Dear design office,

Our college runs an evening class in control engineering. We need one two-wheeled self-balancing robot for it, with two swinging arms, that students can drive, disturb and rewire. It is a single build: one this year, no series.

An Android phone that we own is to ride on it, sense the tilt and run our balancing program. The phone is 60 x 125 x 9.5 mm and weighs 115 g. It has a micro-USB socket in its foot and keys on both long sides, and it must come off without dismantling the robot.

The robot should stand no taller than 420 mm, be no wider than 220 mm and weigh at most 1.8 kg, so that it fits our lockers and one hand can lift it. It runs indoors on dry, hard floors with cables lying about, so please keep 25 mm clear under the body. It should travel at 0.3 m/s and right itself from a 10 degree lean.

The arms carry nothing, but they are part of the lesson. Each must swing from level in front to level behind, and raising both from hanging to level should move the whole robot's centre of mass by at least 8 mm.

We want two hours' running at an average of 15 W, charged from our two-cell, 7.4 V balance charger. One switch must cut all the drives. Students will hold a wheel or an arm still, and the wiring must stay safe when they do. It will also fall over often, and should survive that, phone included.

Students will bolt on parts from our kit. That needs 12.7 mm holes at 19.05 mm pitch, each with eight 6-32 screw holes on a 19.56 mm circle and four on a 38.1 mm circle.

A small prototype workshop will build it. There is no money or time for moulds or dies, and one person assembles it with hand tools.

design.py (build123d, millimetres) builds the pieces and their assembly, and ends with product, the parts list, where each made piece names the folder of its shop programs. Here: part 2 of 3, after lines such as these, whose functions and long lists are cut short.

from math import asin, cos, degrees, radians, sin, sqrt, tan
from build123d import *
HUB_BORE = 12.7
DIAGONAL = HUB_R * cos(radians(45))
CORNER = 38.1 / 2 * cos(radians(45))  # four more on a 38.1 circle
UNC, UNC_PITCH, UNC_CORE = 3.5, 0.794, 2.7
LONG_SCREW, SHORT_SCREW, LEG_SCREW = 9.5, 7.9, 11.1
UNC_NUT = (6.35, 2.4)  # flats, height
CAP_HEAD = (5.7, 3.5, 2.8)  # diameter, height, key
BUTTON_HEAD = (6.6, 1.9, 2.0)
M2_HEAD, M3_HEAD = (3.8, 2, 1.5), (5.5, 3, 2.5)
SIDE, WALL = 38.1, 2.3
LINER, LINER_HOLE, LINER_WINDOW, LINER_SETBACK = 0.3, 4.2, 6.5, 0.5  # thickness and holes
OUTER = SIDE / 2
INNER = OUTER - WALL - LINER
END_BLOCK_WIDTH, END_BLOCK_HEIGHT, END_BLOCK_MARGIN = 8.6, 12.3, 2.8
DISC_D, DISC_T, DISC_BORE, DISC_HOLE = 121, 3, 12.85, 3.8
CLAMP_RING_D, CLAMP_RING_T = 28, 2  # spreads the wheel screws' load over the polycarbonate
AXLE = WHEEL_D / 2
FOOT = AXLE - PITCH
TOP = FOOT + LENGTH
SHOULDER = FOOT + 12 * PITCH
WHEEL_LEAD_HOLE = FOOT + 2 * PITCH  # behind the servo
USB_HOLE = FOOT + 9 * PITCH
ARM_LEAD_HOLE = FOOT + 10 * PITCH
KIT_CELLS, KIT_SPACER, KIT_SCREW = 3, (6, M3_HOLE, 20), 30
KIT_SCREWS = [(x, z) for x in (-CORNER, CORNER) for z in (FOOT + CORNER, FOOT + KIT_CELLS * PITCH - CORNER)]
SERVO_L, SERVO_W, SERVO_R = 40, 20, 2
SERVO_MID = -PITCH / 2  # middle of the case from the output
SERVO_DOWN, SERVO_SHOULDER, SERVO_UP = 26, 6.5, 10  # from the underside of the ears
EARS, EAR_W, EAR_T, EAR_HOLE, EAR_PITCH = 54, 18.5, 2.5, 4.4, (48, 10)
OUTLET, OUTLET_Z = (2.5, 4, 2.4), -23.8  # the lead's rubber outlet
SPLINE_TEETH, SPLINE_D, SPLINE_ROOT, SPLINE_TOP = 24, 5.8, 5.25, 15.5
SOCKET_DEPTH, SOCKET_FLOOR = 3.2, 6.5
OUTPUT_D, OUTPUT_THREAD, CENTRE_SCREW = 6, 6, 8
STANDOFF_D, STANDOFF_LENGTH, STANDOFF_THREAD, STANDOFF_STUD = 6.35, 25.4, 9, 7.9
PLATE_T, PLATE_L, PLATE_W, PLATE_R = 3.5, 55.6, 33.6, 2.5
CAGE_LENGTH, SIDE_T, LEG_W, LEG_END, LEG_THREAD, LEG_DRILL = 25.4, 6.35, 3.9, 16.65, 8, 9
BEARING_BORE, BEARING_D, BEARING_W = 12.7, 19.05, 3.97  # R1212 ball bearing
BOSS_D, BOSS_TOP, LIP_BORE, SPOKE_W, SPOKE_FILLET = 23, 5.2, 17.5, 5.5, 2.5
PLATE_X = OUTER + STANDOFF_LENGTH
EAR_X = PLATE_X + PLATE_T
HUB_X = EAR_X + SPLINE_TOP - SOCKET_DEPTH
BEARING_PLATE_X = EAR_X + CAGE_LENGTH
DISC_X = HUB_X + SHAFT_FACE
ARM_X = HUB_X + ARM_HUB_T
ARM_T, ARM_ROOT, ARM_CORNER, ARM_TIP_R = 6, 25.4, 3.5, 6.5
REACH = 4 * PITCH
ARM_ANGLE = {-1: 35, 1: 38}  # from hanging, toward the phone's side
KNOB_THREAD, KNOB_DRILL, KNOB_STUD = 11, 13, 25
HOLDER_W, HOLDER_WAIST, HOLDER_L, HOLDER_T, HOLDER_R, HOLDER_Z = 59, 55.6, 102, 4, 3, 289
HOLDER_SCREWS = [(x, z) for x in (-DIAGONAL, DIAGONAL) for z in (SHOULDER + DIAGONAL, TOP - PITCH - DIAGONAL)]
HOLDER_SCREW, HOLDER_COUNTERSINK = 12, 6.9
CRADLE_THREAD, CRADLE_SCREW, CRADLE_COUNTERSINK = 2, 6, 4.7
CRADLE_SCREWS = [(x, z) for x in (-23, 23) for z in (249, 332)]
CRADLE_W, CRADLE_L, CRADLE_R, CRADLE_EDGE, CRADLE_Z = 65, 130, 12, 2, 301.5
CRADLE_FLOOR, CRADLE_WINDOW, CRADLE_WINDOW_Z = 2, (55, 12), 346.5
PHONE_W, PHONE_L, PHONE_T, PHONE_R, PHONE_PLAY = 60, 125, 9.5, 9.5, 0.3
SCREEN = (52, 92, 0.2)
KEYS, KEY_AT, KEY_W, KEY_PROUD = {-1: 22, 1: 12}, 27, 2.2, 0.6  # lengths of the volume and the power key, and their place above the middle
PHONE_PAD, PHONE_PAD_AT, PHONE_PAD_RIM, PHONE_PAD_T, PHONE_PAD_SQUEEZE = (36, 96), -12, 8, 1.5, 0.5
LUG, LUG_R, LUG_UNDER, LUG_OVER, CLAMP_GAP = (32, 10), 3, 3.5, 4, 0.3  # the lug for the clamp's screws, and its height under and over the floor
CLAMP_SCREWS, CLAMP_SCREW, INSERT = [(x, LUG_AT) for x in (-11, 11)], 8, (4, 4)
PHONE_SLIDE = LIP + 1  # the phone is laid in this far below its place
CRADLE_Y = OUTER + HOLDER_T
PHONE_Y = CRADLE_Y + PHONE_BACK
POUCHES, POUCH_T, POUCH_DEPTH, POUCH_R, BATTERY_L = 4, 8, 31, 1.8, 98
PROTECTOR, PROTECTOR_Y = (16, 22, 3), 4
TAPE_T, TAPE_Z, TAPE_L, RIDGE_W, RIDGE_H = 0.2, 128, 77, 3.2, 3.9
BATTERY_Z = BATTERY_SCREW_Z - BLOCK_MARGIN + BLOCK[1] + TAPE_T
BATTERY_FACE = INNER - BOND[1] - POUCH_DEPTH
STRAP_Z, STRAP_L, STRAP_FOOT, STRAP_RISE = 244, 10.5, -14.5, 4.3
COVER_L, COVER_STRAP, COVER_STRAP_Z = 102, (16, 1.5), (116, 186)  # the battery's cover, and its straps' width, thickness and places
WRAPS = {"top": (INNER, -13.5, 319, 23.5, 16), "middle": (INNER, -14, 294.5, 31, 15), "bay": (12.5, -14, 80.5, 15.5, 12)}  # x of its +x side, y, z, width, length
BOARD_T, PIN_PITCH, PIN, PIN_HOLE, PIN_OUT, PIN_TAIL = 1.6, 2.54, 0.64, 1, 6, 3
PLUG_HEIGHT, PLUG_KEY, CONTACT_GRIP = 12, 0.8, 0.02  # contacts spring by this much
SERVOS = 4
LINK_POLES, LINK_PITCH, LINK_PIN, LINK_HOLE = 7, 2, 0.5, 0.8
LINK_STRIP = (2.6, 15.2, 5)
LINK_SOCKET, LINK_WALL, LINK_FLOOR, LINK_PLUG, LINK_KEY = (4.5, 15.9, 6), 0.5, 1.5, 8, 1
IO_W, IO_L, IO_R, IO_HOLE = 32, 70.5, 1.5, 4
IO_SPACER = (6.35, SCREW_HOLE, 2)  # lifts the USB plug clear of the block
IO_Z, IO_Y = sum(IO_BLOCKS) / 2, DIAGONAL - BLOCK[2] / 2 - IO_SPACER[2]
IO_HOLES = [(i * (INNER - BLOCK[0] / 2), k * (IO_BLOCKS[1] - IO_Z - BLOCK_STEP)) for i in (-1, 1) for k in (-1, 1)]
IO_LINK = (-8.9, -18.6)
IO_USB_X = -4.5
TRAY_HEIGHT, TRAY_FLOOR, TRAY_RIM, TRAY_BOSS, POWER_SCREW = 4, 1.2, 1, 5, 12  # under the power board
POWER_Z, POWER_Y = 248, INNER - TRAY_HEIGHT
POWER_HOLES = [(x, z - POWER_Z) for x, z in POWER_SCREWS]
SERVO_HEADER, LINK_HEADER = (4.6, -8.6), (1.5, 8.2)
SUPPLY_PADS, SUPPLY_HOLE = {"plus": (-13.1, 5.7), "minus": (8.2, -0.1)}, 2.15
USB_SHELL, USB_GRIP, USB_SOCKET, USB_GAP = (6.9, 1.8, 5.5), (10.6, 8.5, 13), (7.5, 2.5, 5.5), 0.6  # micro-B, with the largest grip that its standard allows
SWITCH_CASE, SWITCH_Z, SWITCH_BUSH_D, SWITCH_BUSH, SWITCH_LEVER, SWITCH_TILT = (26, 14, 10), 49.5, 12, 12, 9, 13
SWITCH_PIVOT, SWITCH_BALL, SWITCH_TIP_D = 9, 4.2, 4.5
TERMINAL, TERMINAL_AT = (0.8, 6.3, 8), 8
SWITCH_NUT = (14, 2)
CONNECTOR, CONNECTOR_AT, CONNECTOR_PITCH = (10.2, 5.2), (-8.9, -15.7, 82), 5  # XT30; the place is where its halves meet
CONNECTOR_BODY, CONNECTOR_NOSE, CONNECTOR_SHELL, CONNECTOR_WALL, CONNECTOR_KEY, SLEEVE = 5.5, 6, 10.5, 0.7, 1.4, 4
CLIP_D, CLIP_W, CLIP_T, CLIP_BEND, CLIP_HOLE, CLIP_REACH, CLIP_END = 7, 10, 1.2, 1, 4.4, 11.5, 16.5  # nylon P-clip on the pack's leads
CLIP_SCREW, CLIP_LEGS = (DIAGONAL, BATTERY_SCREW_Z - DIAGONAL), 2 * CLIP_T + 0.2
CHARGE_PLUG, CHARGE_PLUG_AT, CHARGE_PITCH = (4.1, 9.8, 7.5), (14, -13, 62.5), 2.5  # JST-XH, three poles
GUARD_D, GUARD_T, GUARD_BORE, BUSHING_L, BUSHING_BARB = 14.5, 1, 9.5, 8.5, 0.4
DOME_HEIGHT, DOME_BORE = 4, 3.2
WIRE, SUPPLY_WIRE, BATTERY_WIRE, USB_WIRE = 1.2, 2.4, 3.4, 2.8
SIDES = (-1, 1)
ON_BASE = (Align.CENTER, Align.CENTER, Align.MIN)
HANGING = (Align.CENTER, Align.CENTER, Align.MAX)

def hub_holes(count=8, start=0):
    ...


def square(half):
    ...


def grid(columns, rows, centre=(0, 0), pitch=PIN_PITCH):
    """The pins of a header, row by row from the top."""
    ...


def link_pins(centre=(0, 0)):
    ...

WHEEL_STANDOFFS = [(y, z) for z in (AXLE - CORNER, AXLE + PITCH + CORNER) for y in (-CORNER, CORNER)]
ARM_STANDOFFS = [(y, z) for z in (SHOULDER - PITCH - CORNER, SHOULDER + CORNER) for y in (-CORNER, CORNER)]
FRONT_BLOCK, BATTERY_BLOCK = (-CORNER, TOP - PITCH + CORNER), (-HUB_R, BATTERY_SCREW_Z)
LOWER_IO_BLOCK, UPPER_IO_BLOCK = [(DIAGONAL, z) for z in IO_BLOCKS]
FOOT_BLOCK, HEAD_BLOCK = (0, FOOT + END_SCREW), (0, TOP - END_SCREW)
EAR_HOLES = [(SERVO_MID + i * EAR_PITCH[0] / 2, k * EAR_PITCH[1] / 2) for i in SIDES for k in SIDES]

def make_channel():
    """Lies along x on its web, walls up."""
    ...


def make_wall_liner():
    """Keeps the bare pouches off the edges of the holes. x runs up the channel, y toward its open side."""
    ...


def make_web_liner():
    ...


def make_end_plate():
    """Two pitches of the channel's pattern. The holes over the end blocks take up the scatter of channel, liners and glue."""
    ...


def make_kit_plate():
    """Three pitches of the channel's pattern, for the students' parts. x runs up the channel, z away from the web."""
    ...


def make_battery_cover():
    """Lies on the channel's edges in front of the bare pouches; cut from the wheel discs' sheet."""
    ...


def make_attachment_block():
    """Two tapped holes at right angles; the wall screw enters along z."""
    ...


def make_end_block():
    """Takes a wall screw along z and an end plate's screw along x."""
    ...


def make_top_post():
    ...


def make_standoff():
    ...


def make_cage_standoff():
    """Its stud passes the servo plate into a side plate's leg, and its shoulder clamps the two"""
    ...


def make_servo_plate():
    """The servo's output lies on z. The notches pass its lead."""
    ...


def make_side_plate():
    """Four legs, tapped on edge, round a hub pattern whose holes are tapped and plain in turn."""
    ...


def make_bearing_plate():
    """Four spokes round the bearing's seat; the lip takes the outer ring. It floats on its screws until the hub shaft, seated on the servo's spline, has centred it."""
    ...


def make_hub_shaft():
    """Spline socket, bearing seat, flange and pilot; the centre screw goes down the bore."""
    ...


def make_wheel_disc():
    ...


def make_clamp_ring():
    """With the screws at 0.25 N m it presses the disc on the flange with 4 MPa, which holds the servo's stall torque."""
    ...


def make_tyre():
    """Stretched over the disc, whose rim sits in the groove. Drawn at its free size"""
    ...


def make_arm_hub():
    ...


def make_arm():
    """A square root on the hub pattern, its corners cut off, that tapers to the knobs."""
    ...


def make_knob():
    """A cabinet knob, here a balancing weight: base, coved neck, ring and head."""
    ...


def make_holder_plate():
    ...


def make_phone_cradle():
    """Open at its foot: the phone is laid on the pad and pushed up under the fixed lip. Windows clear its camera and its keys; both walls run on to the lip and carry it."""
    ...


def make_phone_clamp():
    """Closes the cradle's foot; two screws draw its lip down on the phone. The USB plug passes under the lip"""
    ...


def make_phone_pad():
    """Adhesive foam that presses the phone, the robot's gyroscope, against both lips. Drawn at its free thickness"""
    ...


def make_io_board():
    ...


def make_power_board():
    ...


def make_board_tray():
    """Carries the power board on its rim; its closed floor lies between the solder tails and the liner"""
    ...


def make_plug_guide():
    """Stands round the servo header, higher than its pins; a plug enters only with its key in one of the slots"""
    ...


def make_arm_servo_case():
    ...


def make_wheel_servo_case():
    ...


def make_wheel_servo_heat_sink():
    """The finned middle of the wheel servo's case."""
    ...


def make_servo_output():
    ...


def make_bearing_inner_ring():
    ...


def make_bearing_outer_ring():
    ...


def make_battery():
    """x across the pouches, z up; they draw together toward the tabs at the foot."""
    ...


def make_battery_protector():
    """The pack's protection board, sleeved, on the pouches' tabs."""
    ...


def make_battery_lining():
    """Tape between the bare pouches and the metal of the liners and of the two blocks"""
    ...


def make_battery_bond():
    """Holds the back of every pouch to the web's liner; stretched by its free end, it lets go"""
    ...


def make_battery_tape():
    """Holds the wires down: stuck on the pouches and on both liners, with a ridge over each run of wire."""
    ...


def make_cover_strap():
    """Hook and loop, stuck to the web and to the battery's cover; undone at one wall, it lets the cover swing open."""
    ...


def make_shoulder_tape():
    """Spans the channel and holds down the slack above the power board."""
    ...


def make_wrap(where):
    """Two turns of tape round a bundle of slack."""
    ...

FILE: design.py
def make_phone():
    """Its back lies on z = 0, the USB socket at -y."""
    with BuildPart() as phone:
        with BuildSketch():
            RectangleRounded(PHONE_W, PHONE_L, PHONE_R)
        extrude(amount=PHONE_T)
        fillet(phone.edges().group_by(Axis.Z)[0], 2)
        with Locations((0, 0, PHONE_T)):
            Box(*SCREEN, align=HANGING, mode=Mode.SUBTRACT)
            with Locations((0, PHONE_L / 2 - 8)):
                Box(12, 1.4, 0.5, align=HANGING, mode=Mode.SUBTRACT)  # earpiece
        for side, length in KEYS.items():
            with BuildSketch(Plane.YZ.offset(side * PHONE_W / 2)):
                with Locations((KEY_AT, PHONE_T / 2)):
                    SlotOverall(length, KEY_W)
            extrude(amount=side * KEY_PROUD)
        with Locations((0, -PHONE_L / 2, PHONE_T / 2)):
            Box(USB_SHELL[0], 2 * USB_SHELL[2], USB_SHELL[1] - CONTACT_GRIP, mode=Mode.SUBTRACT)
    return phone.part


def make_phone_screen():
    with BuildPart() as screen:
        with Locations((0, 0, PHONE_T)):
            Box(*SCREEN, align=HANGING)
    return screen.part


def make_usb_plug():
    """The shell points along +z from the grip's face."""
    with BuildPart() as plug:
        with BuildSketch():
            RectangleRounded(*USB_GRIP[:2], 1.8)
        extrude(amount=-USB_GRIP[2])
        chamfer(plug.edges().group_by(Axis.Z)[0], 1)
        Box(*USB_SHELL, align=ON_BASE)
    return plug.part


def make_usb_socket():
    """Its mouth lies on z = 0."""
    with BuildPart() as socket:
        Box(*USB_SOCKET, align=ON_BASE)
        Box(USB_SHELL[0], USB_SHELL[1] - CONTACT_GRIP, USB_SHELL[2] - USB_GAP, align=ON_BASE, mode=Mode.SUBTRACT)
    return socket.part


def make_servo_header():
    """A row for each servo, all alike: pulse, plus, ground."""
    with BuildPart() as header:
        Box(3 * PIN_PITCH, SERVOS * PIN_PITCH, PIN_PITCH, align=ON_BASE)
        with Locations(*[(x, y, -PIN_TAIL) for x, y in grid(3, SERVOS)]):
            Box(PIN, PIN, PIN_TAIL + PIN_PITCH + PIN_OUT, align=ON_BASE)
    return header.part


def make_servo_plug():
    """Three poles along x, and a key beside the pulse pole."""
    width = 3 * PIN_PITCH - 0.04
    with BuildPart() as plug:
        Box(width, PIN_PITCH - 0.04, PLUG_HEIGHT, align=ON_BASE)
        with Locations((-width / 2, 0)):
            Box(2 * PLUG_KEY, PLUG_KEY, PLUG_HEIGHT, align=ON_BASE)
        with Locations(*grid(3, 1)):
            Box(PIN, PIN - CONTACT_GRIP, PIN_OUT + 1, align=ON_BASE, mode=Mode.SUBTRACT)
    return plug.part


def make_link_header():
    """The link lead's fixed end: crimped to its wires and soldered into the power board."""
    with BuildPart() as header:
        Box(*LINK_STRIP, align=ON_BASE)
        with Locations(*link_pins()):
            Box(LINK_PIN, LINK_PIN, PIN_TAIL, align=HANGING)
    return header.part


def make_link_socket():
    """Shrouded; the two slots in one wall take the plug's keys."""
    width, length, height = LINK_SOCKET
    with BuildPart() as socket:
        Box(*LINK_SOCKET, align=ON_BASE)
        with Locations((0, 0, LINK_FLOOR)):
            Box(width - 2 * LINK_WALL, length - 2 * LINK_WALL, height, align=ON_BASE, mode=Mode.SUBTRACT)
            with Locations(*[(width / 2, k * 2 * LINK_PITCH) for k in SIDES]):
                Box(3 * LINK_WALL, LINK_KEY + 0.2, height, align=ON_BASE, mode=Mode.SUBTRACT)
        with Locations(*[(x, y, -PIN_TAIL) for x, y in link_pins()]):
            Box(LINK_PIN, LINK_PIN, PIN_TAIL + height - 1, align=ON_BASE)
    return socket.part


def make_link_plug():
    """z = 0 is the board's face."""
    width, length, height = LINK_SOCKET
    with BuildPart() as plug:
        with Locations((0, 0, LINK_FLOOR)):
            Box(width - 2 * LINK_WALL - 0.1, length - 2 * LINK_WALL - 0.1, LINK_PLUG - LINK_FLOOR, align=ON_BASE)
            with Locations(*[(width / 2 - LINK_WALL, k * 2 * LINK_PITCH) for k in SIDES]):
                Box(2 * LINK_WALL, LINK_KEY, LINK_PLUG - LINK_FLOOR, align=ON_BASE)
        with Locations((0, 0, LINK_PLUG)):
            Box(width, length, 1, align=HANGING)  # a rim for the fingernails
        with Locations(*link_pins()):
            Box(LINK_PIN, LINK_PIN - CONTACT_GRIP, height, align=ON_BASE, mode=Mode.SUBTRACT)
    return plug.part


def connector_outline(inset=0.0):
    """Two bevels are the key."""
    with BuildSketch() as outline:
        Rectangle(CONNECTOR[0] - 2 * inset, CONNECTOR[1] - 2 * inset)
        chamfer(outline.vertices().group_by(Axis.X)[0], CONNECTOR_KEY - inset / 2)
    return outline.sketch


def make_battery_plug():
    """The pack's half, with a sleeve over each solder cup; its nose rises from z = 0."""
    with BuildPart() as plug:
        extrude(connector_outline(), amount=-CONNECTOR_BODY)
        extrude(connector_outline(CONNECTOR_WALL), amount=CONNECTOR_NOSE)
        with Locations((0, 0, -CONNECTOR_BODY)):
            with GridLocations(CONNECTOR_PITCH, 0, 2, 1):
                Cylinder(BATTERY_WIRE / 2 + 0.4, SLEEVE, align=HANGING)
    return plug.part


def make_battery_connector():
    """The robot's half; its mouth lies on z = 0."""
    with BuildPart() as connector:
        extrude(connector_outline(), amount=CONNECTOR_SHELL)
        extrude(connector_outline(CONNECTOR_WALL + CONTACT_GRIP / 2), amount=CONNECTOR_NOSE + 0.5, mode=Mode.SUBTRACT)
        with Locations((0, 0, CONNECTOR_SHELL)):
            with GridLocations(CONNECTOR_PITCH, 0, 2, 1):
                Cylinder(SUPPLY_WIRE / 2 + 0.4, SLEEVE, align=ON_BASE)
    return connector.part


def make_lead_clip():
    """The leads run along y above x = 0; the screw passes both legs at +x."""
    loop, bend = (CLIP_D + CLIP_T) / 2, CLIP_BEND + CLIP_T / 2
    axis, upper = loop + CLIP_T / 2, CLIP_LEGS - CLIP_T / 2
    fall = asin((axis - upper - bend) / (loop + bend))
    root = (loop + bend) * cos(fall)
    with BuildPart() as clip:
        with BuildLine(Plane.XZ) as path:
            Line((CLIP_END, CLIP_T / 2), (0, CLIP_T / 2))
            CenterArc((0, axis), loop, -90, -270 - degrees(fall))
            CenterArc((root, upper + bend), bend, 180 - degrees(fall), 90 + degrees(fall))
            Line((root, upper), (CLIP_END, upper))
        with BuildSketch(Plane(origin=(CLIP_END, 0, CLIP_T / 2), x_dir=(0, 1, 0), z_dir=(-1, 0, 0))):
            Rectangle(CLIP_W, CLIP_T)
        sweep(path=path.line)
        with Locations((CLIP_REACH, 0)):
            Hole(CLIP_HOLE / 2)
        fillet(clip.edges().filter_by(Axis.Z).group_by(Axis.X)[-1], 0.4 * CLIP_W)
    return clip.part


def make_charge_plug():
    """The balance charger's plug; the bevels are its key."""
    with BuildPart() as plug:
        Box(*CHARGE_PLUG, align=ON_BASE)
        chamfer(plug.edges().filter_by(Axis.Z).group_by(Axis.X)[0], 0.8)
    return plug.part


def make_switch_case():
    """Its top lies on z = 0, the lever swings along x."""
    with BuildPart() as case:
        Box(*SWITCH_CASE, align=HANGING)
        chamfer(case.edges().group_by(Axis.Z)[0], 1)
    return case.part


def make_switch_bush():
    with BuildPart() as bush:
        Cylinder(SWITCH_BUSH_D / 2, SWITCH_BUSH, align=ON_BASE)
        chamfer(bush.edges().group_by(Axis.Z)[-1], 0.7)
        with Locations((0, 0, SWITCH_BUSH)):
            Hole(SWITCH_BALL + 0.05, SWITCH_BUSH - SWITCH_PIVOT + SWITCH_BALL + 0.05)
    return bush.part


def make_switch_lever():
    reach = SWITCH_BUSH - SWITCH_PIVOT + SWITCH_LEVER - SWITCH_TIP_D / 2
    with BuildPart() as lever:
        with Locations(Location((0, 0, SWITCH_PIVOT), (0, -SWITCH_TILT, 0))):
            Sphere(SWITCH_BALL)
            Cone(SWITCH_TIP_D / 3, SWITCH_TIP_D / 2 - 0.05, reach, align=ON_BASE)
            with Locations((0, 0, reach)):
                Sphere(SWITCH_TIP_D / 2)
    return lever.part


def make_switch_terminal():
    with BuildPart() as terminal:
        with Locations((0, 0, -SWITCH_CASE[2])):
            Box(*TERMINAL, align=HANGING)
        with Locations((0, 0, -SWITCH_CASE[2] - TERMINAL[2] / 2)):
            Cylinder(0.9, TERMINAL[0], rotation=(0, 90, 0), mode=Mode.SUBTRACT)
    return terminal.part


def guard(section):
    """A turned guard in a large hole; z = 0 is the channel's outer face."""
    with BuildPart() as part:
        with BuildSketch(Plane.XZ):
            Polygon(*section, align=None)
        revolve(axis=Axis.Z)
    return part.part


def make_snap_bushing():
    r, bore, head, grip = HUB_BORE / 2 - 0.05, GUARD_BORE / 2, GUARD_D / 2, WALL + LINER
    with BuildPart() as bushing:
        add(guard([(bore, GUARD_T), (head, GUARD_T), (head, 0), (r, 0), (r, -grip), (r + BUSHING_BARB, -grip), (r - 0.3, -BUSHING_L), (bore, -BUSHING_L)]))
        with Locations((0, 0, -1)):
            with PolarLocations(r, 4, 45):
                Box(4, 1, BUSHING_L, align=HANGING, mode=Mode.SUBTRACT)  # four springy fingers
    return bushing.part


def make_grommet():
    r, bore, head, grip = HUB_BORE / 2, GUARD_BORE / 2, GUARD_D / 2 - 0.1, WALL + LINER
    return guard([(bore, GUARD_T), (head, GUARD_T), (head, 0), (r, 0), (r, -grip), (head, -grip), (head, -grip - GUARD_T), (bore, -grip - GUARD_T)])


def make_domed_grommet():
    r, bore, head, grip = HUB_BORE / 2, DOME_BORE / 2, GUARD_D / 2 - 0.1, WALL + LINER
    with BuildPart() as grommet:
        add(guard([(GUARD_BORE / 2, GUARD_T), (head, GUARD_T), (head, 0), (r, 0), (r, -grip), (head, -grip), (head, -grip - DOME_HEIGHT), (bore, -grip - DOME_HEIGHT), (bore, -grip), (GUARD_BORE / 2, -grip)]))
        fillet(grommet.edges().group_by(Axis.Z)[0].sort_by(SortBy.RADIUS)[-1], DOME_HEIGHT - 1)
    return grommet.part


# Screws and nuts

def make_cap_screw(d, length, head, height, key):
    with BuildPart() as screw:
        Cylinder(head / 2, height, align=ON_BASE)
        chamfer(screw.edges().group_by(Axis.Z)[-1], 0.3)
        Cylinder(d / 2, length, align=HANGING)
        with BuildSketch(Plane.XY.offset(height)):
            RegularPolygon(key / 2, 6, major_radius=False)
        extrude(amount=-0.6 * height, mode=Mode.SUBTRACT)
    return screw.part


def make_button_screw(d, length, head, height, key):
    with BuildPart() as screw:
        with BuildSketch(Plane.XZ):
            with BuildLine():
                Polyline((head / 4, height), (0, height), (0, -length), (d / 2, -length), (d / 2, 0), (head / 2, 0), (head / 2, height / 4))
                RadiusArc((head / 2, height / 4), (head / 4, height), -head / 2)
            make_face()
        revolve(axis=Axis.Z)
        with BuildSketch(Plane.XY.offset(height)):
            RegularPolygon(key / 2, 6, major_radius=False)
        extrude(amount=-0.7 * height, mode=Mode.SUBTRACT)
    return screw.part


def make_countersunk_screw(d, length):
    head = 2.24 * d
    with BuildPart() as screw:
        Cone(d / 2, head / 2, (head - d) / 2, align=HANGING)
        Cylinder(d / 2, length, align=HANGING)
        with BuildSketch():
            RegularPolygon(d / 3, 6, major_radius=False)
        extrude(amount=-d / 2.5, mode=Mode.SUBTRACT)
    return screw.part


def make_stud(d, length):
    with BuildPart() as stud:
        Cylinder(d / 2, length, align=HANGING)
        chamfer(stud.edges().filter_by(GeomType.CIRCLE), d / 10)
    return stud.part


def make_sleeve(outside, bore, height):
    with BuildPart() as sleeve:
        Cylinder(outside / 2, height, align=HANGING)
        Hole(bore / 2)
    return sleeve.part


def make_nut(d, flats, height):
    with BuildPart() as nut:
        with BuildSketch():
            RegularPolygon(flats / 2, 6, major_radius=False)
            Circle(d / 2, mode=Mode.SUBTRACT)
        extrude(amount=height)
    return nut.part


# Places. side is -1 or 1; x counts from the middle plane

def outward(side, x, y, z, down=False):
    """z points away from the middle plane, x up or down."""
    return Plane((side * x, y, z), x_dir=(0, 0, -1 if down else 1), z_dir=(side, 0, 0)).location


def inward(side, x, y, z, down=False):
    return Plane((side * x, y, z), x_dir=(0, 0, -1 if down else 1), z_dir=(-side, 0, 0)).location


def facing(x, y, z):
    """z points out of the channel's open side, y up."""
    return Plane((x, y, z), x_dir=(1, 0, 0), z_dir=(0, -1, 0)).location


def backing(x, y, z):
    """z points away from the web, y up."""
    return Plane((x, y, z), x_dir=(-1, 0, 0), z_dir=(0, 1, 0)).location


def on_axle(side, x):
    return outward(side, x, 0, AXLE, down=True)


def on_shoulder(side, x):
    return outward(side, x, 0, SHOULDER)


def on_arm(side, x, along=0):
    """x points along the arm."""
    angle = radians(ARM_ANGLE[side])
    return Plane((side * x, along * sin(angle), SHOULDER - along * cos(angle)), x_dir=(0, sin(angle), -cos(angle)), z_dir=(side, 0, 0)).location


def end_block_place(side, top):
    """The plate's screw lies toward the open side at the top, and toward the web at the foot."""
    z, y = (HEAD_BLOCK[1], -1) if top else (FOOT_BLOCK[1], 1)
    x_dir = Vector(0, 0, y)
    z_dir = x_dir.cross(Vector(0, y, 0))
    return Plane((side * (INNER - END_BLOCK_WIDTH / 2), 0, z), x_dir=x_dir, z_dir=z_dir).location * Pos(0, 0, -END_BLOCK_WIDTH / 2)


FLIP = Rot(180, 0, 0)
IO_TOP, POWER_TOP = facing(0, IO_Y - BOARD_T, IO_Z), facing(0, POWER_Y - BOARD_T, POWER_Z)
SERVO_PLUGS = [POWER_TOP * Pos(x, y, PIN_PITCH) for x, y in grid(1, SERVOS, SERVO_HEADER)]  # left and right arm, left and right wheel
CRADLE = backing(0, CRADLE_Y, CRADLE_Z)
CLIP = facing(CLIP_SCREW[0] - CLIP_REACH, INNER, CLIP_SCREW[1])
USB_MOUTH = Pos(IO_USB_X, IO_Y - BOARD_T - USB_SOCKET[1] / 2, IO_Z - IO_L / 2 - USB_GAP)
PHONE_MOUTH = Pos(0, PHONE_Y + PHONE_T / 2, CRADLE_Z - PHONE_L / 2)
SWITCH = Plane((0, 0, SWITCH_Z), x_dir=(0, 1, 0), z_dir=(0, 0, -1)).location


# Wiring

FLAT, EDGE = (WIRE, 0, 0), (0, WIRE, 0)


def wire(d, finish, corners):
    """One wire through these corners, each rounded as widely as its legs allow."""
    points = [Vector(c) for c in corners]
    ways = [(b - a).normalized() for a, b in zip(points, points[1:])]
    legs = [(b - a).length for a, b in zip(points, points[1:])]
    needs = [0] + [tan(radians(a.get_angle(b)) / 2) + 1e-6 for a, b in zip(ways, ways[1:])] + [0]
    through = [(points[0], ways[0])]
    for k in range(1, len(points) - 1):
        radius = min(legs[k - 1] / (needs[k - 1] + needs[k]), legs[k] / (needs[k] + needs[k + 1]), 12 * d)
        before, after = points[k] - ways[k - 1] * radius * needs[k], points[k] + ways[k] * radius * needs[k]
        through += [(before, ways[k - 1]), (after, ways[k])]
    through = [b for a, b in zip([None] + through, through) if a is None or (b[0] - a[0]).length > 0.3 and (b[0] - points[-1]).length > 0.3] + [(points[-1], ways[-1])]
    return {"d": d, "finish": finish, "through": [["body", [round(v, 2) for v in at], [round(v, 3) for v in way]] for at, way in through]}


def lead(colours, rows):
    """Wires side by side: each row is a corner of their middle line, and the step from one wire to the next."""
    return [wire(WIRE, f"{colour} plastic", [Vector(at) + Vector(step) * (k - (len(colours) - 1) / 2) for at, step in rows]) for k, colour in enumerate(colours)]


def turned(angle):
    """The step of a lead that runs up or down: flat at 0, on edge at 90."""
    return WIRE * cos(radians(angle)), WIRE * sin(radians(angle)), 0


def twisted(start, end, quarters, first=0):
    """Rows of a lead that runs up or down and twists by so many quarter turns; it lies flat at first = 0."""
    start, end = Vector(start), Vector(end)
    return [(start + (end - start) * (k / quarters), turned(90 * (k + first))) for k in range(quarters + 1)]


def into(row):
    """The last rows of a servo's lead, which comes from below; each lead passes in front of those of the lower rows."""
    back, step = (SERVO_PLUGS[row] * Pos(0, 0, PLUG_HEIGHT)).position, (PIN_PITCH, 0, 0)
    corner = back - Vector(0, 4.5 + (SERVOS - 1 - row) * PIN_PITCH, 0)
    return [(corner - Vector(0, 0, 7), step), (corner, step), (back, step)]


def from_servo(side, z, way, hole):
    """Out of the servo's outlet (way: up or down), back along the gap between its base and the wall, and round into the hole."""
    x, gap, start = side * (EAR_X + OUTLET_Z), side * (EAR_X - SERVO_DOWN - 0.8), z + way * (SERVO_MID + SERVO_L / 2 + OUTLET[0])
    aslant = turned(90 + side * 50)
    return [((x, 0, start), EDGE), ((x, 0, start + way * 4.5), aslant), ((gap, -7.5, start + way * 4.5), aslant), ((gap, -7.5, start - way * 3), EDGE),
            ((gap, -7.5, start - way * 9), EDGE), ((gap, -1, hole + way * 7), EDGE), ((gap, -1, hole - way * 1.5), EDGE)]


def wheel_lead(side):
    """Down behind the bay's wrap, up through it, and over the battery under a ridge of the tape."""
    column, ridge, run, low = 6 + side * 2.5, (side + 1) * POUCH_T / 2, BATTERY_FACE - 1.85, WRAPS["bay"][2] - 7
    rows = from_servo(side, AXLE, -1, WHEEL_LEAD_HOLE) + [((column, -1, WHEEL_LEAD_HOLE + 1.5), EDGE), ((column, -3, low), FLAT), ((column, -14, low), FLAT)]
    rows += twisted((column, -14.3, WRAPS["bay"][2] + 8), (ridge, run, BATTERY_Z - 4), 2)
    rows += twisted((ridge, run, BATTERY_Z + 4), (ridge, run, BATTERY_Z + BATTERY_L + 2), 13, 3)
    return rows + [((SERVO_HEADER[0], -9.8 + side * 1.6, 222), FLAT)] + into(2 + (side > 0))


def arm_lead(side):
    """Through the snap bushing, and in a loop round the wheels' leads to the front."""
    rows, low = from_servo(side, SHOULDER, 1, ARM_LEAD_HOLE), ARM_LEAD_HOLE - 2.5
    if side < 0:
        return rows + [((-9.5, -2, low + 1), EDGE), ((-3, -8, low - 3), turned(45)), ((-2, -9, 222), FLAT), ((2, -16.5, 222), FLAT)] + into(0)
    return rows + [((7, -1.5, low), EDGE), ((8, -1.5, 225), turned(45)), ((11.5, -3, 217), FLAT), ((11.5, -13.5, 217), FLAT), ((10.5, -13.5, 226), FLAT)] + into(1)


def link_lead():
    """Supply, arm and wheel wires: from the power board up through the taped slack, and back down to the I/O board."""
    def end(place, height, pins, y, aside=0):
        back = (place * Pos(0, sum(link_pins()[k][1] for k in pins) / len(pins), height)).position
        return [(back, (0, 0, LINK_PITCH)), ((back.X + aside, y, back.Z), (0, WIRE, LINK_PITCH))]

    def run(colours, pins, first, rows, last):
        return lead(colours, end(POWER_TOP * Pos(*LINK_HEADER), LINK_STRIP[2], pins, first, aside=0.5) + rows + end(IO_TOP * Pos(*IO_LINK), LINK_PLUG, pins, last)[::-1])

    supply = twisted((2, -15.5, 272), (5.5, -14, 332), 8, 1) + [((5.5, -13.5, 344.5), EDGE), ((-4, -13.5, 344.5), EDGE), ((-4, -14, 334), EDGE)]
    supply += [((-4, -14.2, 322), FLAT), ((-4, -14.2, 310), FLAT), ((-4, -15.5, 298), EDGE)]
    arms = [((2, -12, 270), EDGE), ((-0.5, -11.3, 290), EDGE), ((-0.5, -11.3, 314), EDGE), ((-12.5, -11.3, 314), EDGE), ((-12.5, -14.5, 298), EDGE)]
    wheels = [((3, -9, 272), EDGE)] + twisted((9, -12.5, 286), (10, -15, 308), 4, 1) + [((10, -17.4, 317), EDGE), ((-8.5, -17.4, 317), EDGE), ((-8.7, -12.5, 298), EDGE)]
    return [*run(("red", "yellow", "black"), (6, 5, 4), -15.5, supply, -16.2), *run(("yellow", "red"), (3, 2), -12, arms, -14.8), *run(("green", "white"), (1, 0), -9, wheels, -12.5)]


def supply_wires():
    """The pack's leads pass the clip and loop round the bay, so that their plug comes out of the channel to be pulled."""
    x, y, z = CONNECTOR_AT
    minus, plus = x - CONNECTOR_PITCH / 2, x + CONNECTOR_PITCH / 2
    below, above, tab, run = z - CONNECTOR_BODY - SLEEVE, z + CONNECTOR_SHELL + SLEEVE, SWITCH_Z + SWITCH_CASE[2] + TERMINAL[2], BATTERY_FACE - 1.5
    clip = (CLIP * Pos(0, 0, CLIP_T + CLIP_D / 2)).position
    pads = {name: (POWER_TOP * Pos(*at)).position for name, at in SUPPLY_PADS.items()}
    over_battery = lambda x, start: [(x, run, start), (x, run, BATTERY_Z + BATTERY_L + 6)]
    down_to = lambda pad, y: [(pad.X, y, pad.Z), pad]

    def from_pack(pole, way):
        held, low = clip.X + way * BATTERY_WIRE / 2, below - 3.1 * BATTERY_WIRE
        return [(held, clip.Y, BATTERY_Z - PROTECTOR[2]), (held, clip.Y, clip.Z - CLIP_W + 1), (pole, TERMINAL_AT, low + 14), (pole, TERMINAL_AT, low), (pole, y, low), (pole, y, below)]

    turn = above + 3.1 * SUPPLY_WIRE
    return [
        wire(BATTERY_WIRE, "red plastic", from_pack(plus, 1)),
        wire(BATTERY_WIRE, "black plastic", from_pack(minus, -1)),
        wire(SUPPLY_WIRE, "red plastic", [(plus, y, above), (plus, y, turn), (-3, 3, turn), (0, TERMINAL_AT, tab + 10), (0, TERMINAL_AT, tab)]),
        wire(SUPPLY_WIRE, "red plastic", [(0, -TERMINAL_AT, tab), (0, -TERMINAL_AT, tab + 3), (-0.8, -14.5, 79), (-0.8, -14.5, 94), (-3.6, run, BATTERY_Z - 3), *over_battery(-POUCH_T + 1.3, TAPE_Z - 8),
                                          (-8, -9.5, 226), (-10.8, -9.5, 243), *down_to(pads["plus"], -9.5)]),
        wire(SUPPLY_WIRE, "black plastic", [(minus, y, above), (minus, y, above + 6), *over_battery(-POUCH_T - 1.3, BATTERY_Z + 4), (-9, -15, pads["minus"].Z), *down_to(pads["minus"], -15)]),
    ]


def charge_lead():
    """Hangs beside the wall, from where it swings out of the open side to the charger."""
    x, y, z = CHARGE_PLUG_AT
    spread, top = (0, CHARGE_PITCH, 0), z + CHARGE_PLUG[2]
    rows = [((7, -2.5, BATTERY_Z - PROTECTOR[2]), EDGE), ((7, -2.5, 102), EDGE), ((x, -5.5, 91), EDGE), ((x, y, top + 5), spread), ((x, y, top), spread)]
    return lead(("black", "blue", "red"), rows)


def usb_lead():
    start, end = (USB_MOUTH * Pos(0, 0, -USB_GAP - USB_GRIP[2])).position, (PHONE_MOUTH * Pos(0, 0, -USB_GAP - USB_GRIP[2])).position
    return wire(USB_WIRE, "black rubber", [start, (start.X, start.Y, ARM_LEAD_HOLE + 3), (0, start.Y, USB_HOLE), (0, end.Y, USB_HOLE), end])


if __name__ == "__main__":
    wall_liner, end_plate, block, end_block, post = make_wall_liner(), make_end_plate(), make_attachment_block(), make_end_block(), make_top_post()
    standoff, servo_plate, side_plate, bearing_plate, hub_shaft = make_standoff(), make_servo_plate(), make_side_plate(), make_bearing_plate(), make_hub_shaft()
    disc, tyre, arm_hub, arm, knob = make_wheel_disc(), make_tyre(), make_arm_hub(), make_arm(), make_knob()
    wheel_case, heat_sink, arm_case, output = make_wheel_servo_case(), make_wheel_servo_heat_sink(), make_arm_servo_case(), make_servo_output()
    inner_ring, outer_ring, bushing, grommet = make_bearing_inner_ring(), make_bearing_outer_ring(), make_snap_bushing(), make_grommet()
    plug, usb_plug, terminal, switch_nut = make_servo_plug(), make_usb_plug(), make_switch_terminal(), make_nut(SWITCH_BUSH_D, *SWITCH_NUT)
    long_screw, short_screw, button_screw = make_cap_screw(UNC, LONG_SCREW, *CAP_HEAD), make_cap_screw(UNC, SHORT_SCREW, *CAP_HEAD), make_button_screw(UNC, SHORT_SCREW, *BUTTON_HEAD)
    ear_screw, leg_screw, unc_nut = make_button_screw(UNC, LONG_SCREW, *BUTTON_HEAD), make_cap_screw(UNC, LEG_SCREW, *CAP_HEAD), make_nut(UNC, *UNC_NUT)
    cage_standoff, clamp_ring, spacer, insert = make_cage_standoff(), make_clamp_ring(), make_sleeve(*IO_SPACER), make_sleeve(INSERT[0], 3, INSERT[1])
    clamp_screw, power_screw = make_cap_screw(3, CLAMP_SCREW, *M3_HEAD), make_cap_screw(CRADLE_THREAD, POWER_SCREW, *M2_HEAD)
    centre_screw = make_cap_screw(3, CENTRE_SCREW, *M3_HEAD)
    holder_screw, holder_nut, cradle_screw = make_countersunk_screw(3, HOLDER_SCREW), make_nut(3, 5.5, 4), make_countersunk_screw(CRADLE_THREAD, CRADLE_SCREW)
    knob_stud, cover_strap = make_stud(4, KNOB_STUD), make_cover_strap()
    kit_spacer, kit_screw = make_sleeve(*KIT_SPACER), make_countersunk_screw(3, KIT_SCREW)
    lengthwise = lambda x, y, z_dir: Plane((x, y, FOOT), x_dir=(0, 0, 1), z_dir=z_dir).location
    plate_screw_x = INNER - END_BLOCK_WIDTH / 2

    assembly = Compound(children=[
        lengthwise(0, OUTER, (0, -1, 0)) * make_channel(),  # Channel-1
        *[lengthwise(x, 0, (1, 0, 0)) * wall_liner for x in (-INNER - LINER, INNER)],  # Wall liner
        lengthwise(0, INNER + LINER, (0, -1, 0)) * make_web_liner(),  # Web liner-1
        *[Pos(0, 0, z) * end_plate for z in (FOOT - WALL, TOP)],  # End plate
        *[end_block_place(s, top) * end_block for top in (False, True) for s in SIDES],  # End block
        *[inward(s, INNER, *at, down) * block for at, down in ((LOWER_IO_BLOCK, False), (UPPER_IO_BLOCK, True), (BATTERY_BLOCK, False), (FRONT_BLOCK, True)) for s in SIDES],  # Attachment block
        *[outward(s, OUTER, *at) * long_screw for at in (UPPER_IO_BLOCK, BATTERY_BLOCK, FRONT_BLOCK, HEAD_BLOCK) for s in SIDES],  # Block screw
        *[outward(s, OUTER, *at) * button_screw for at in (LOWER_IO_BLOCK, FOOT_BLOCK) for s in SIDES],  # Low block screw
        *[Pos(s * plate_screw_x, DIAGONAL, FOOT - WALL) * FLIP * button_screw for s in SIDES],  # End plate screw
        *[Pos(s * plate_screw_x, -DIAGONAL, TOP + WALL) * button_screw for s in SIDES],  # End plate screw
        *[Pos(s * CORNER, CORNER, TOP + WALL) * post for s in SIDES],  # Top post
        *[Pos(s * CORNER, CORNER, TOP) * FLIP * long_screw for s in SIDES],  # Post screw

        *[outward(s, OUTER, *at) * standoff for s in SIDES for at in WHEEL_STANDOFFS[2:] + ARM_STANDOFFS],  # Standoff
        *[outward(s, OUTER, *at) * cage_standoff for s in SIDES for at in WHEEL_STANDOFFS[:2]],  # Cage standoff
        *[inward(s, INNER + LINER, *at) * long_screw for mount in (WHEEL_STANDOFFS[2:] + ARM_STANDOFFS, WHEEL_STANDOFFS[:2]) for s in SIDES for at in mount],  # Standoff screw
        *[place(s, PLATE_X) * servo_plate for place in (on_axle, on_shoulder) for s in SIDES],  # Servo plate
        *[outward(s, EAR_X, *at) * long_screw for mount in (WHEEL_STANDOFFS[2:], ARM_STANDOFFS) for s in SIDES for at in mount],  # Plate screw
        *[place(s, EAR_X + EAR_T) * Pos(*at) * ear_screw for place in (on_axle, on_shoulder) for s in SIDES for at in EAR_HOLES],  # Servo screw
        *[place(s, PLATE_X) * Pos(*at) * FLIP * Rot(0, 0, 90) * unc_nut for place in (on_axle, on_shoulder) for s in SIDES for at in EAR_HOLES],  # Servo nut

        *[on_axle(s, EAR_X) * wheel_case for s in SIDES],  # Wheel servo case
        *[on_axle(s, EAR_X) * heat_sink for s in SIDES],  # Wheel servo heat sink
        *[on_axle(s, EAR_X) * output for s in SIDES],  # Wheel servo output
        *[facing(s * (EAR_X + CAGE_LENGTH / 2), k * CORNER, AXLE) * side_plate for s in SIDES for k in SIDES],  # Side plate
        *[inward(s, PLATE_X, k * CORNER, AXLE + CORNER) * leg_screw for s in SIDES for k in SIDES],  # Side plate screw
        *[on_axle(s, BEARING_PLATE_X) * bearing_plate for s in SIDES],  # Bearing plate
        *[on_axle(s, BEARING_PLATE_X + PLATE_T) * Pos(*at) * short_screw for s in SIDES for at in square(CORNER)],  # Bearing plate screw
        *[on_axle(s, BEARING_PLATE_X + BOSS_TOP - BEARING_W) * outer_ring for s in SIDES],  # Bearing outer ring
        *[on_axle(s, BEARING_PLATE_X + BOSS_TOP - BEARING_W) * inner_ring for s in SIDES],  # Bearing inner ring
        *[on_axle(s, HUB_X) * hub_shaft for s in SIDES],  # Hub shaft
        *[place(s, HUB_X + SOCKET_FLOOR) * centre_screw for place in (on_axle, on_arm) for s in SIDES],  # Centre screw
        *[on_axle(s, DISC_X) * disc for s in SIDES],  # Wheel disc
        *[on_axle(s, DISC_X + DISC_T / 2) * tyre for s in SIDES],  # Tyre
        *[on_axle(s, DISC_X + DISC_T) * clamp_ring for s in SIDES],  # Clamp ring
        *[on_axle(s, DISC_X + DISC_T + CLAMP_RING_T) * Pos(*at) * long_screw for s in SIDES for at in hub_holes(4, 45)],  # Wheel screw

        *[on_shoulder(s, EAR_X) * arm_case for s in SIDES],  # Arm servo case
        *[on_arm(s, EAR_X) * output for s in SIDES],  # Arm servo output
        *[on_arm(s, HUB_X) * arm_hub for s in SIDES],  # Arm hub
        *[on_arm(s, ARM_X) * arm for s in SIDES],  # Arm
        *[on_arm(s, ARM_X + ARM_T) * Pos(*at) * long_screw for s in SIDES for at in hub_holes(4, 45)],  # Arm screw
        *[place * knob for s in SIDES for place in (on_arm(s, ARM_X + ARM_T, REACH), on_arm(s, ARM_X, REACH) * FLIP)],  # Knob
        *[on_arm(s, ARM_X + (ARM_T + KNOB_STUD) / 2, REACH) * knob_stud for s in SIDES],  # Knob stud

        backing(0, OUTER, HOLDER_Z) * make_holder_plate(),  # Holder plate-1
        *[backing(x, CRADLE_Y - 0.1, z) * holder_screw for x, z in HOLDER_SCREWS],  # Holder screw
        *[facing(x, INNER, z) * holder_nut for x, z in HOLDER_SCREWS],  # Holder nut
        *[backing(x, OUTER + KIT_SPACER[2], z) * kit_spacer for x, z in KIT_SCREWS],  # Kit spacer
        lengthwise(0, OUTER + KIT_SPACER[2], (0, 1, 0)) * make_kit_plate(),  # Kit plate-1
        *[backing(x, OUTER + KIT_SPACER[2] + WALL - 0.1, z) * kit_screw for x, z in KIT_SCREWS],  # Kit screw
        *[facing(x, INNER, z) * Rot(0, 0, 90) * holder_nut for x, z in KIT_SCREWS],  # Kit nut
        CRADLE * make_phone_cradle(),  # Phone cradle-1
        *[backing(x, CRADLE_Y + CRADLE_FLOOR - 0.1, z) * cradle_screw for x, z in CRADLE_SCREWS],  # Cradle screw
        CRADLE * Pos(0, PHONE_PAD_AT, CRADLE_FLOOR) * make_phone_pad(),  # Phone pad-1
        CRADLE * make_phone_clamp(),  # Phone clamp-1
        *[CRADLE * Pos(x, y, CRADLE_FLOOR) * insert for x, y in CLAMP_SCREWS],  # Clamp insert
        *[CRADLE * Pos(x, y, CRADLE_FLOOR + LUG_OVER) * clamp_screw for x, y in CLAMP_SCREWS],  # Clamp screw
        backing(0, PHONE_Y, CRADLE_Z) * make_phone(),  # Phone-1
        backing(0, PHONE_Y, CRADLE_Z) * make_phone_screen(),  # Phone screen-1

        facing(0, IO_Y, IO_Z) * make_io_board(),  # IO board-1
        *[IO_TOP * Pos(x, y, -BOARD_T) * spacer for x, y in IO_HOLES],  # Board spacer
        *[IO_TOP * Pos(*at) * long_screw for at in IO_HOLES],  # Board screw
        IO_TOP * Pos(*IO_LINK) * make_link_socket(),  # Link socket-1
        IO_TOP * Pos(*IO_LINK) * make_link_plug(),  # Link plug-1
        facing(0, INNER, POWER_Z) * make_board_tray(),  # Board tray-1
        facing(0, POWER_Y, POWER_Z) * make_power_board(),  # Power board-1
        *[POWER_TOP * Pos(*at) * power_screw for at in POWER_HOLES],  # Power board screw
        POWER_TOP * Pos(*SERVO_HEADER) * make_servo_header(),  # Servo header-1
        POWER_TOP * Pos(*SERVO_HEADER) * make_plug_guide(),  # Plug guide-1
        POWER_TOP * Pos(*LINK_HEADER) * make_link_header(),  # Link header-1
        *[place * plug for place in SERVO_PLUGS],  # Servo plug
        USB_MOUTH * make_usb_socket(),  # USB socket-1
        *[mouth * Pos(0, 0, -USB_GAP) * usb_plug for mouth in (USB_MOUTH, PHONE_MOUTH)],  # USB plug
        *[place * bushing for place in (*[outward(s, OUTER, 0, ARM_LEAD_HOLE) for s in SIDES], Pos(0, 0, TOP + WALL))],  # Snap bushing
        *[outward(s, OUTER, 0, WHEEL_LEAD_HOLE) * grommet for s in SIDES],  # Grommet
        backing(0, OUTER, USB_HOLE) * make_domed_grommet(),  # Domed grommet-1

        Pos(0, INNER, BATTERY_Z - TAPE_T) * make_battery_lining(),  # Battery lining-1
        Pos(0, INNER, BATTERY_Z) * make_battery_bond(),  # Battery bond-1
        Pos(0, BATTERY_FACE + POUCH_DEPTH / 2, BATTERY_Z) * make_battery(),  # Battery-1
        Pos(0, PROTECTOR_Y, BATTERY_Z) * make_battery_protector(),  # Battery protector-1
        Pos(CHARGE_PLUG_AT) * make_charge_plug(),  # Charge plug-1
        Pos(CONNECTOR_AT) * make_battery_plug(),  # Battery plug-1
        Pos(CONNECTOR_AT) * make_battery_connector(),  # Battery connector-1
        CLIP * make_lead_clip(),  # Lead clip-1
        CLIP * Pos(CLIP_REACH, 0, CLIP_LEGS) * ear_screw,  # Clip screw-1
        backing(CLIP_SCREW[0], OUTER, CLIP_SCREW[1]) * unc_nut,  # Clip nut-1
        Pos(0, BATTERY_FACE, TAPE_Z) * make_battery_tape(),  # Battery tape-1
        facing(0, -OUTER, BATTERY_Z + BATTERY_L / 2) * make_battery_cover(),  # Battery cover-1
        *[Pos(0, -DISC_T / 2, z) * cover_strap for z in COVER_STRAP_Z],  # Cover strap
        Pos(0, STRAP_FOOT, STRAP_Z) * make_shoulder_tape(),  # Shoulder tape-1
        Pos(WRAPS["top"][:3]) * make_wrap("top"),  # Top wrap-1
        Pos(WRAPS["middle"][:3]) * make_wrap("middle"),  # Middle wrap-1
        Pos(WRAPS["bay"][:3]) * make_wrap("bay"),  # Bay wrap-1
        SWITCH * make_switch_case(),  # Switch case-1
        SWITCH * make_switch_bush(),  # Switch bush-1
        SWITCH * make_switch_lever(),  # Switch lever-1
        *[SWITCH * Pos(k * TERMINAL_AT, 0) * terminal for k in SIDES],  # Switch terminal
        *[Pos(0, 0, z) * Rot(0, 0, 90) * switch_nut for z in (FOOT, FOOT - WALL - SWITCH_NUT[1])],  # Switch nut
    ])

    ALUMINIUM = {"material": "aluminium 6061-T6", "finish": "aluminium"}
    NYLON = {"material": "PA12", "finish": "black plastic"}
    NAMES = {-1: "left", 1: "right"}

    def made(name, **words):
        return {name: {"folder": name.lower().replace(" ", "_"), **ALUMINIUM, **words}}

    def bought(name, sold_as, material, finish, grams, **words):
        return {name: {"bought": sold_as, "material": material, "finish": finish, "grams": grams, **words}}

    def thread(male, d, pitch, start, end):
        return [{"male": male, "d": d, "pitch": pitch, "from": [0, 0, start], "to": [0, 0, end]}]

    def unc_screws(names, sold_as, length, grams):
        return {name: {"bought": sold_as, "material": "steel", "finish": "zinc steel", "grams": grams, "threads": thread(True, UNC, UNC_PITCH, 0, -length)} for name in names}

    def copies(name, first, count=1):
        return [f"{name}-{first + k}" for k in range(count)]

    def put(names, way, travel=20):
        return [{"put": names if isinstance(names, list) else [names], "from": list(way), "travel": travel}]

    def start(*names):
        return [{"put": list(names)}]

    def group(name, steps, way, travel):
        return [{"group": name, "steps": steps}] + put(f"@{name}", way, travel)

    OPEN, BEHIND, ABOVE, BELOW = (0, -1, 0), (0, 1, 0), (0, 0, 1), (0, 0, -1)

    def pair(name, first):
        """A left and a right copy, each from its own side."""
        return [step for k, s in enumerate(SIDES) for step in put(f"{name}-{first + k}", (s, 0, 0), 12)]

    def from_inside(screws, side):
        """In at the open side, then out through the wall. A straight driver reaches the left wall's screws through the right wall's empty holes.
        It reaches the right wall's with its ball end, at 15 degrees at most: over the left rim, through an access hole or under the channel's foot."""
        return [{"put": screws, "path": [[-side * (OUTER - WALL + (LONG_SCREW - CAP_HEAD[1]) / 2), 0, 0], [0, -45, 0]]}]

    def standoffs(k, s):
        """While the channel is still empty: the three by the web, then the three at the open side."""
        return [step for row in (range(6 * k + 2, 6 * k + 7, 2), range(6 * k + 1, 6 * k + 7, 2))
                for step in from_inside([f"Standoff screw-{n}" for n in row], s) + put([f"Standoff-{n}" for n in row], (s, 0, 0))]

    def servo(kind, k, s, plate):
        parts = [f"{kind} servo {part}-{k + 1}" for part in ("case", "output", "heat sink")[:3 if kind == "Wheel" else 2]]
        return (start(f"Servo plate-{plate}") + put(parts, (s, 0, 0), 35) + put(copies("Servo screw", 4 * plate - 3, 4), (s, 0, 0))
                + put(copies("Servo nut", 4 * plate - 3, 4), (-s, 0, 0), 30))

    def wheel_drive(k, s):
        """The centre screw seats the shaft on the spline first; the bearing plate is screwed down where the shaft then holds it."""
        out, inside, n = (s, 0, 0), (-s, 0, 0), k + 1
        hub = start(f"Bearing plate-{n}") + put([f"Bearing outer ring-{n}", f"Bearing inner ring-{n}"], out) + put(f"Hub shaft-{n}", out, 30)
        cage = (servo("Wheel", k, s, n) + put(copies("Side plate", 2 * k + 1, 2), out, 30) + put(copies("Side plate screw", 2 * k + 1, 2), inside, 12)
                + put(copies("Cage standoff", 2 * k + 1, 2), inside, 35)
                + group(f"{NAMES[s]} hub", hub, out, 30) + put(f"Centre screw-{n}", out, 35) + put(copies("Bearing plate screw", 4 * k + 1, 4), out))
        return group(f"{NAMES[s]} cage", cage, out, 30) + put(copies("Plate screw", 2 * k + 1, 2), out) + from_inside(copies("Standoff screw", 2 * k + 13, 2), s)

    def arm_drive(k, s):
        out, inside, n = (s, 0, 0), (-s, 0, 0), k + 1
        limb = start(f"Arm-{n}") + put(f"Knob stud-{n}", out, 25) + put(f"Knob-{2 * k + 1}", out) + put(f"Knob-{2 * k + 2}", inside)
        return (group(f"{NAMES[s]} arm servo", servo("Arm", k, s, n + 2), out, 35) + put(copies("Plate screw", 4 * k + 5, 4), out) + put(f"Arm hub-{n}", out) + put(f"Centre screw-{n + 2}", out)
                + group(f"{NAMES[s]} arm", limb, out, 45) + put(copies("Arm screw", 4 * k + 1, 4), out))

    def wheel(k, s):
        steps = start(f"Wheel disc-{k + 1}") + put(f"Tyre-{k + 1}", (s, 0, 0), 10)
        return group(f"{NAMES[s]} wheel", steps, (s, 0, 0), 20) + put(f"Clamp ring-{k + 1}", (s, 0, 0)) + put(copies("Wheel screw", 4 * k + 1, 4), (s, 0, 0))

    order = (
        start("Channel-1") + put(copies("Wall liner", 1, 2), OPEN, 40) + put("Web liner-1", OPEN, 40)
        + [step for k, s in enumerate(SIDES) for step in standoffs(k, s)]
        + put("Holder plate-1", BEHIND) + put(copies("Holder screw", 1, 4), BEHIND) + put(copies("Holder nut", 1, 4), OPEN, 40)
        # The channel's walls keep the kit plate's nuts from turning
        + put(copies("Kit spacer", 1, 4), BEHIND) + put("Kit plate-1", BEHIND) + put(copies("Kit screw", 1, 4), BEHIND, 35) + put(copies("Kit nut", 1, 4), OPEN, 40)
        + [{"put": ["Board tray-1"], "path": [[0, -20, 0], [0, 0, 12], [0, -20, 0]]}]
        + [{"group": "power board", "steps": start("Power board-1") + put(["Servo header-1", "Link header-1"], OPEN) + put("Plug guide-1", OPEN)}] + put("@power board", OPEN, 40)
        + put(copies("Power board screw", 1, 2), OPEN, 40)
        + put(copies("Attachment block", 1, 4), OPEN, 40) + pair("Low block screw", 1) + pair("Block screw", 1) + put(copies("Board spacer", 1, 4), OPEN, 30)
        + [{"group": "I/O board", "steps": start("IO board-1") + put(["Link socket-1", "USB socket-1"], OPEN)}, {"put": ["@I/O board"], "path": [[0, -1.5, 0], [0, 0, 90]]}]
        # The board floats on its spacers until the end blocks above it are tight, and is screwed down clear of them
        + put(copies("End block", 3, 2), ABOVE) + pair("Block screw", 7) + put(copies("Board screw", 1, 4), OPEN, 40)
        + pair("Grommet", 1) + pair("Snap bushing", 1)
        + put(copies("Attachment block", 5, 4), OPEN) + pair("Block screw", 3) + pair("Block screw", 5)
        + put(copies("End block", 1, 2), BELOW) + pair("Low block screw", 3)
        + [step for k, s in enumerate(SIDES) for step in wheel_drive(k, s)]
        + group("switch", start("Switch case-1", "Switch bush-1", "Switch lever-1", "Switch terminal-1", "Switch terminal-2") + put("Switch nut-1", BELOW) + put("End plate-1", BELOW) + put("Switch nut-2", BELOW), BELOW, 35)
        + put(copies("End plate screw", 1, 2), BELOW)
        + group("top", start("End plate-2") + put(copies("Post screw", 1, 2), BELOW) + put(copies("Top post", 1, 2), ABOVE) + put("Snap bushing-3", ABOVE), ABOVE, 20)
        + put(copies("End plate screw", 3, 2), ABOVE)
        + [step for k, s in enumerate(SIDES) for step in arm_drive(k, s)]
        + put("Battery bond-1", OPEN, 40) + put("Battery lining-1", OPEN, 40) + put(["Battery-1", "Battery protector-1"], OPEN, 40)
        + put("Lead clip-1", OPEN, 40) + put("Clip screw-1", OPEN, 40) + [{"put": ["Clip nut-1"], "path": [[0, 8, 0], [0, 0, 30]]}] + put("Charge plug-1", OPEN)
        # The USB lead's plug passes the web's bare hole; the slit grommet is then laid round the lead and pushed in
        + [{"put": ["USB plug-1"], "path": [[0, 0, -6], [0, -30, 0]]}] + put("Domed grommet-1", BEHIND)
        + [step for name in (*copies("Servo plug", 1, SERVOS), "Link plug-1") for step in put(name, OPEN, 30)]
        + put("Battery tape-1", OPEN) + put("Shoulder tape-1", OPEN) + [{"put": [name], "in_place": "wound"} for name in ("Top wrap-1", "Middle wrap-1", "Bay wrap-1")]
        + put("Battery cover-1", OPEN) + [{"put": [name], "in_place": "wound"} for name in copies("Cover strap", 1, 2)]
        + [step for k, s in enumerate(SIDES) for step in wheel(k, s)]
        + group("cradle", start("Phone cradle-1") + put(copies("Clamp insert", 1, 2), BEHIND) + put("Phone pad-1", BEHIND), BEHIND, 20) + put(copies("Cradle screw", 1, 4), BEHIND)
        + [{"put": ["Phone-1", "Phone screen-1"], "path": [[0, 0, -PHONE_SLIDE], [0, 20, 0]]}] + put("Phone clamp-1", BEHIND) + put(copies("Clamp screw", 1, 2), BEHIND) + put("USB plug-2", BELOW, 20)
        # Last, the battery's plug is mated in front of the channel, on its long leads, and tucked in
        + group("battery plug", start("Battery plug-1") + put("Battery connector-1", ABOVE, 8), OPEN, 15)
    )

    WHEEL_SERVO = "hobby servo standard 65 g, digital, coreless, finned case, turns on and on, 6 to 8.4 V, 2.35 N m, 67 rpm"
    ARM_SERVO = "hobby servo standard 55 g, metal gears, at least 195 deg, 6 to 8.4 V, 0.67 N m"
    BEARING = "ball bearing R1212, 12.7 x 19.05 x 3.97"
    TOGGLE = "toggle switch M12, short lever, on-off, SPST, 15 A"
    PHONE = "Android smartphone 60 x 125 x 9.5, with gyroscope, accelerometer and Bluetooth"
    PACK = "lithium polymer battery pack 2S, 7.4 V, 5400 mAh, with protection board, 15 A"
    TAPE = "PVC insulating tape"
    NUT = "hexagon nut 6-32 UNC, small pattern, 1/4 in across"
    nut_thread, standoff_thread = thread(False, UNC, UNC_PITCH, 0, UNC_NUT[1]), thread(False, UNC, UNC_PITCH, 0, STANDOFF_THREAD)
    output_thread = thread(False, 3, 0.5, SPLINE_TOP, SPLINE_TOP - OUTPUT_THREAD)

    product = {
        "name": "Baldroid v3 two-wheeled balancing robot",
        "yearly": 1,
        "pieces": {
            **made("Channel"), **made("End plate"), **made("End block"), **made("Attachment block"), **made("Servo plate"),
            **made("Side plate"), **made("Bearing plate"), **made("Hub shaft"), **made("Arm hub"), **made("Arm"), **made("Kit plate"),
            **made("Wall liner", material="galvanised steel DX51D", finish="zinc steel"),
            **made("Web liner", material="galvanised steel DX51D", finish="zinc steel"),
            **made("Top post", material="acetal (POM)", finish="black plastic"),
            **made("Wheel disc", material="polycarbonate", finish="clear"),
            **made("Battery cover", material="polycarbonate", finish="clear"),
            **made("Tyre", material="TPU", finish="black rubber"),
            **made("Clamp ring", material="aluminium 5052-H32"),
            **made("Holder plate", material="acetal (POM)", finish="black plastic"),
            **made("Phone cradle", **NYLON), **made("Phone clamp", **NYLON), **made("Board tray", **NYLON), **made("Plug guide", **NYLON),
            **made("IO board", material="FR4", finish="white plastic"),
            **made("Power board", material="FR4", finish="#b98a3c plastic"),
            **made("Phone pad", material="foam", finish="black rubber"),
            **bought("Standoff", "round standoff 6-32 UNC, 1/4 x 1 in, tapped at both ends", "aluminium", "aluminium", 1.6, threads=standoff_thread + thread(False, UNC, UNC_PITCH, STANDOFF_LENGTH, STANDOFF_LENGTH - STANDOFF_THREAD)),
            **bought("Cage standoff", "round standoff 6-32 UNC, 1/4 x 1 in, male and female", "aluminium", "aluminium", 2.1, threads=standoff_thread + thread(True, UNC, UNC_PITCH, STANDOFF_LENGTH, STANDOFF_LENGTH + STANDOFF_STUD)),
            **bought("Knob", "cabinet knob 27 mm, die-cast zinc, satin nickel, M4", "zinc", "nickel", 47, threads=thread(False, 4, 0.7, 0, KNOB_THREAD)),
            **bought("Wheel servo case", WHEEL_SERVO, "pa6, glass-filled", "black plastic", 56),
            **bought("Wheel servo heat sink", WHEEL_SERVO, "aluminium", "#a39a80 paint", 7),
            **bought("Wheel servo output", WHEEL_SERVO, "titanium", "steel", 2, threads=output_thread),
            **bought("Arm servo case", ARM_SERVO, "pa6, glass-filled", "black plastic", 53),
            **bought("Arm servo output", ARM_SERVO, "brass", "brass", 2, threads=output_thread),
            **bought("Bearing outer ring", BEARING, "bearing steel", "steel", 2.2),
            **bought("Bearing inner ring", BEARING, "bearing steel", "steel", 1.2),
            **bought("Battery", PACK, "foil pouches", "#e4e5e8 plastic", 235),
            **bought("Battery protector", PACK, "fr4 in a pvc sleeve", "black plastic", 3),
            **bought("Charge plug", "JST-XH balance plug, 3 poles, 3 A", "pa66", "black plastic", 0.3),
            **bought("Battery plug", "XT30 battery plug, female, keyed, 15 A, in a red sleeve", "pa6", "dark red plastic", 1.2),
            **bought("Battery connector", "XT30 battery connector, male, keyed, 15 A, in a red sleeve", "pa6", "dark red plastic", 1.1),
            **bought("Lead clip", "nylon P-clip 7 mm, 10 wide, M4, black", "pa6", "black plastic", 0.7, flexible=True),
            **bought("Phone", PHONE, "pc", "dark grey plastic", 112),
            **bought("Phone screen", PHONE, "glass", "#10141a plastic", 2.4),
            **bought("Switch case", TOGGLE, "thermoset plastic", "black plastic", 6),
            **bought("Switch bush", TOGGLE, "brass", "nickel", 6, threads=thread(True, SWITCH_BUSH_D, 1, 0.5, SWITCH_BUSH)),
            **bought("Switch lever", TOGGLE, "brass", "chrome", 3),
            **bought("Switch terminal", TOGGLE, "brass", "brass", 0.4),
            **bought("Switch nut", "thin panel nut M12x1, hexagon 14, 2 thick, brass", "brass", "nickel", 1, threads=thread(False, SWITCH_BUSH_D, 1, 0, SWITCH_NUT[1])),
            **bought("Servo header", "pin header 3x4, 2.54 mm pitch, straight", "pbt and brass", "black plastic", 0.7),
            **bought("Servo plug", "servo plug, keyed J type, 3 poles, 2.54 mm pitch, 5 A peak", "pa6", "black plastic", 0.5),
            **bought("Link header", "board-in connector, 7 poles, 2 mm pitch, 2 A", "pa66 and brass", "black plastic", 0.4),
            **bought("Link socket", "JST-PH header, shrouded and keyed, 7 poles, 2 A", "pa66 and brass", "black plastic", 0.4),
            **bought("Link plug", "JST-PH plug, keyed, 7 poles, 2 A", "pa66", "black plastic", 0.4),
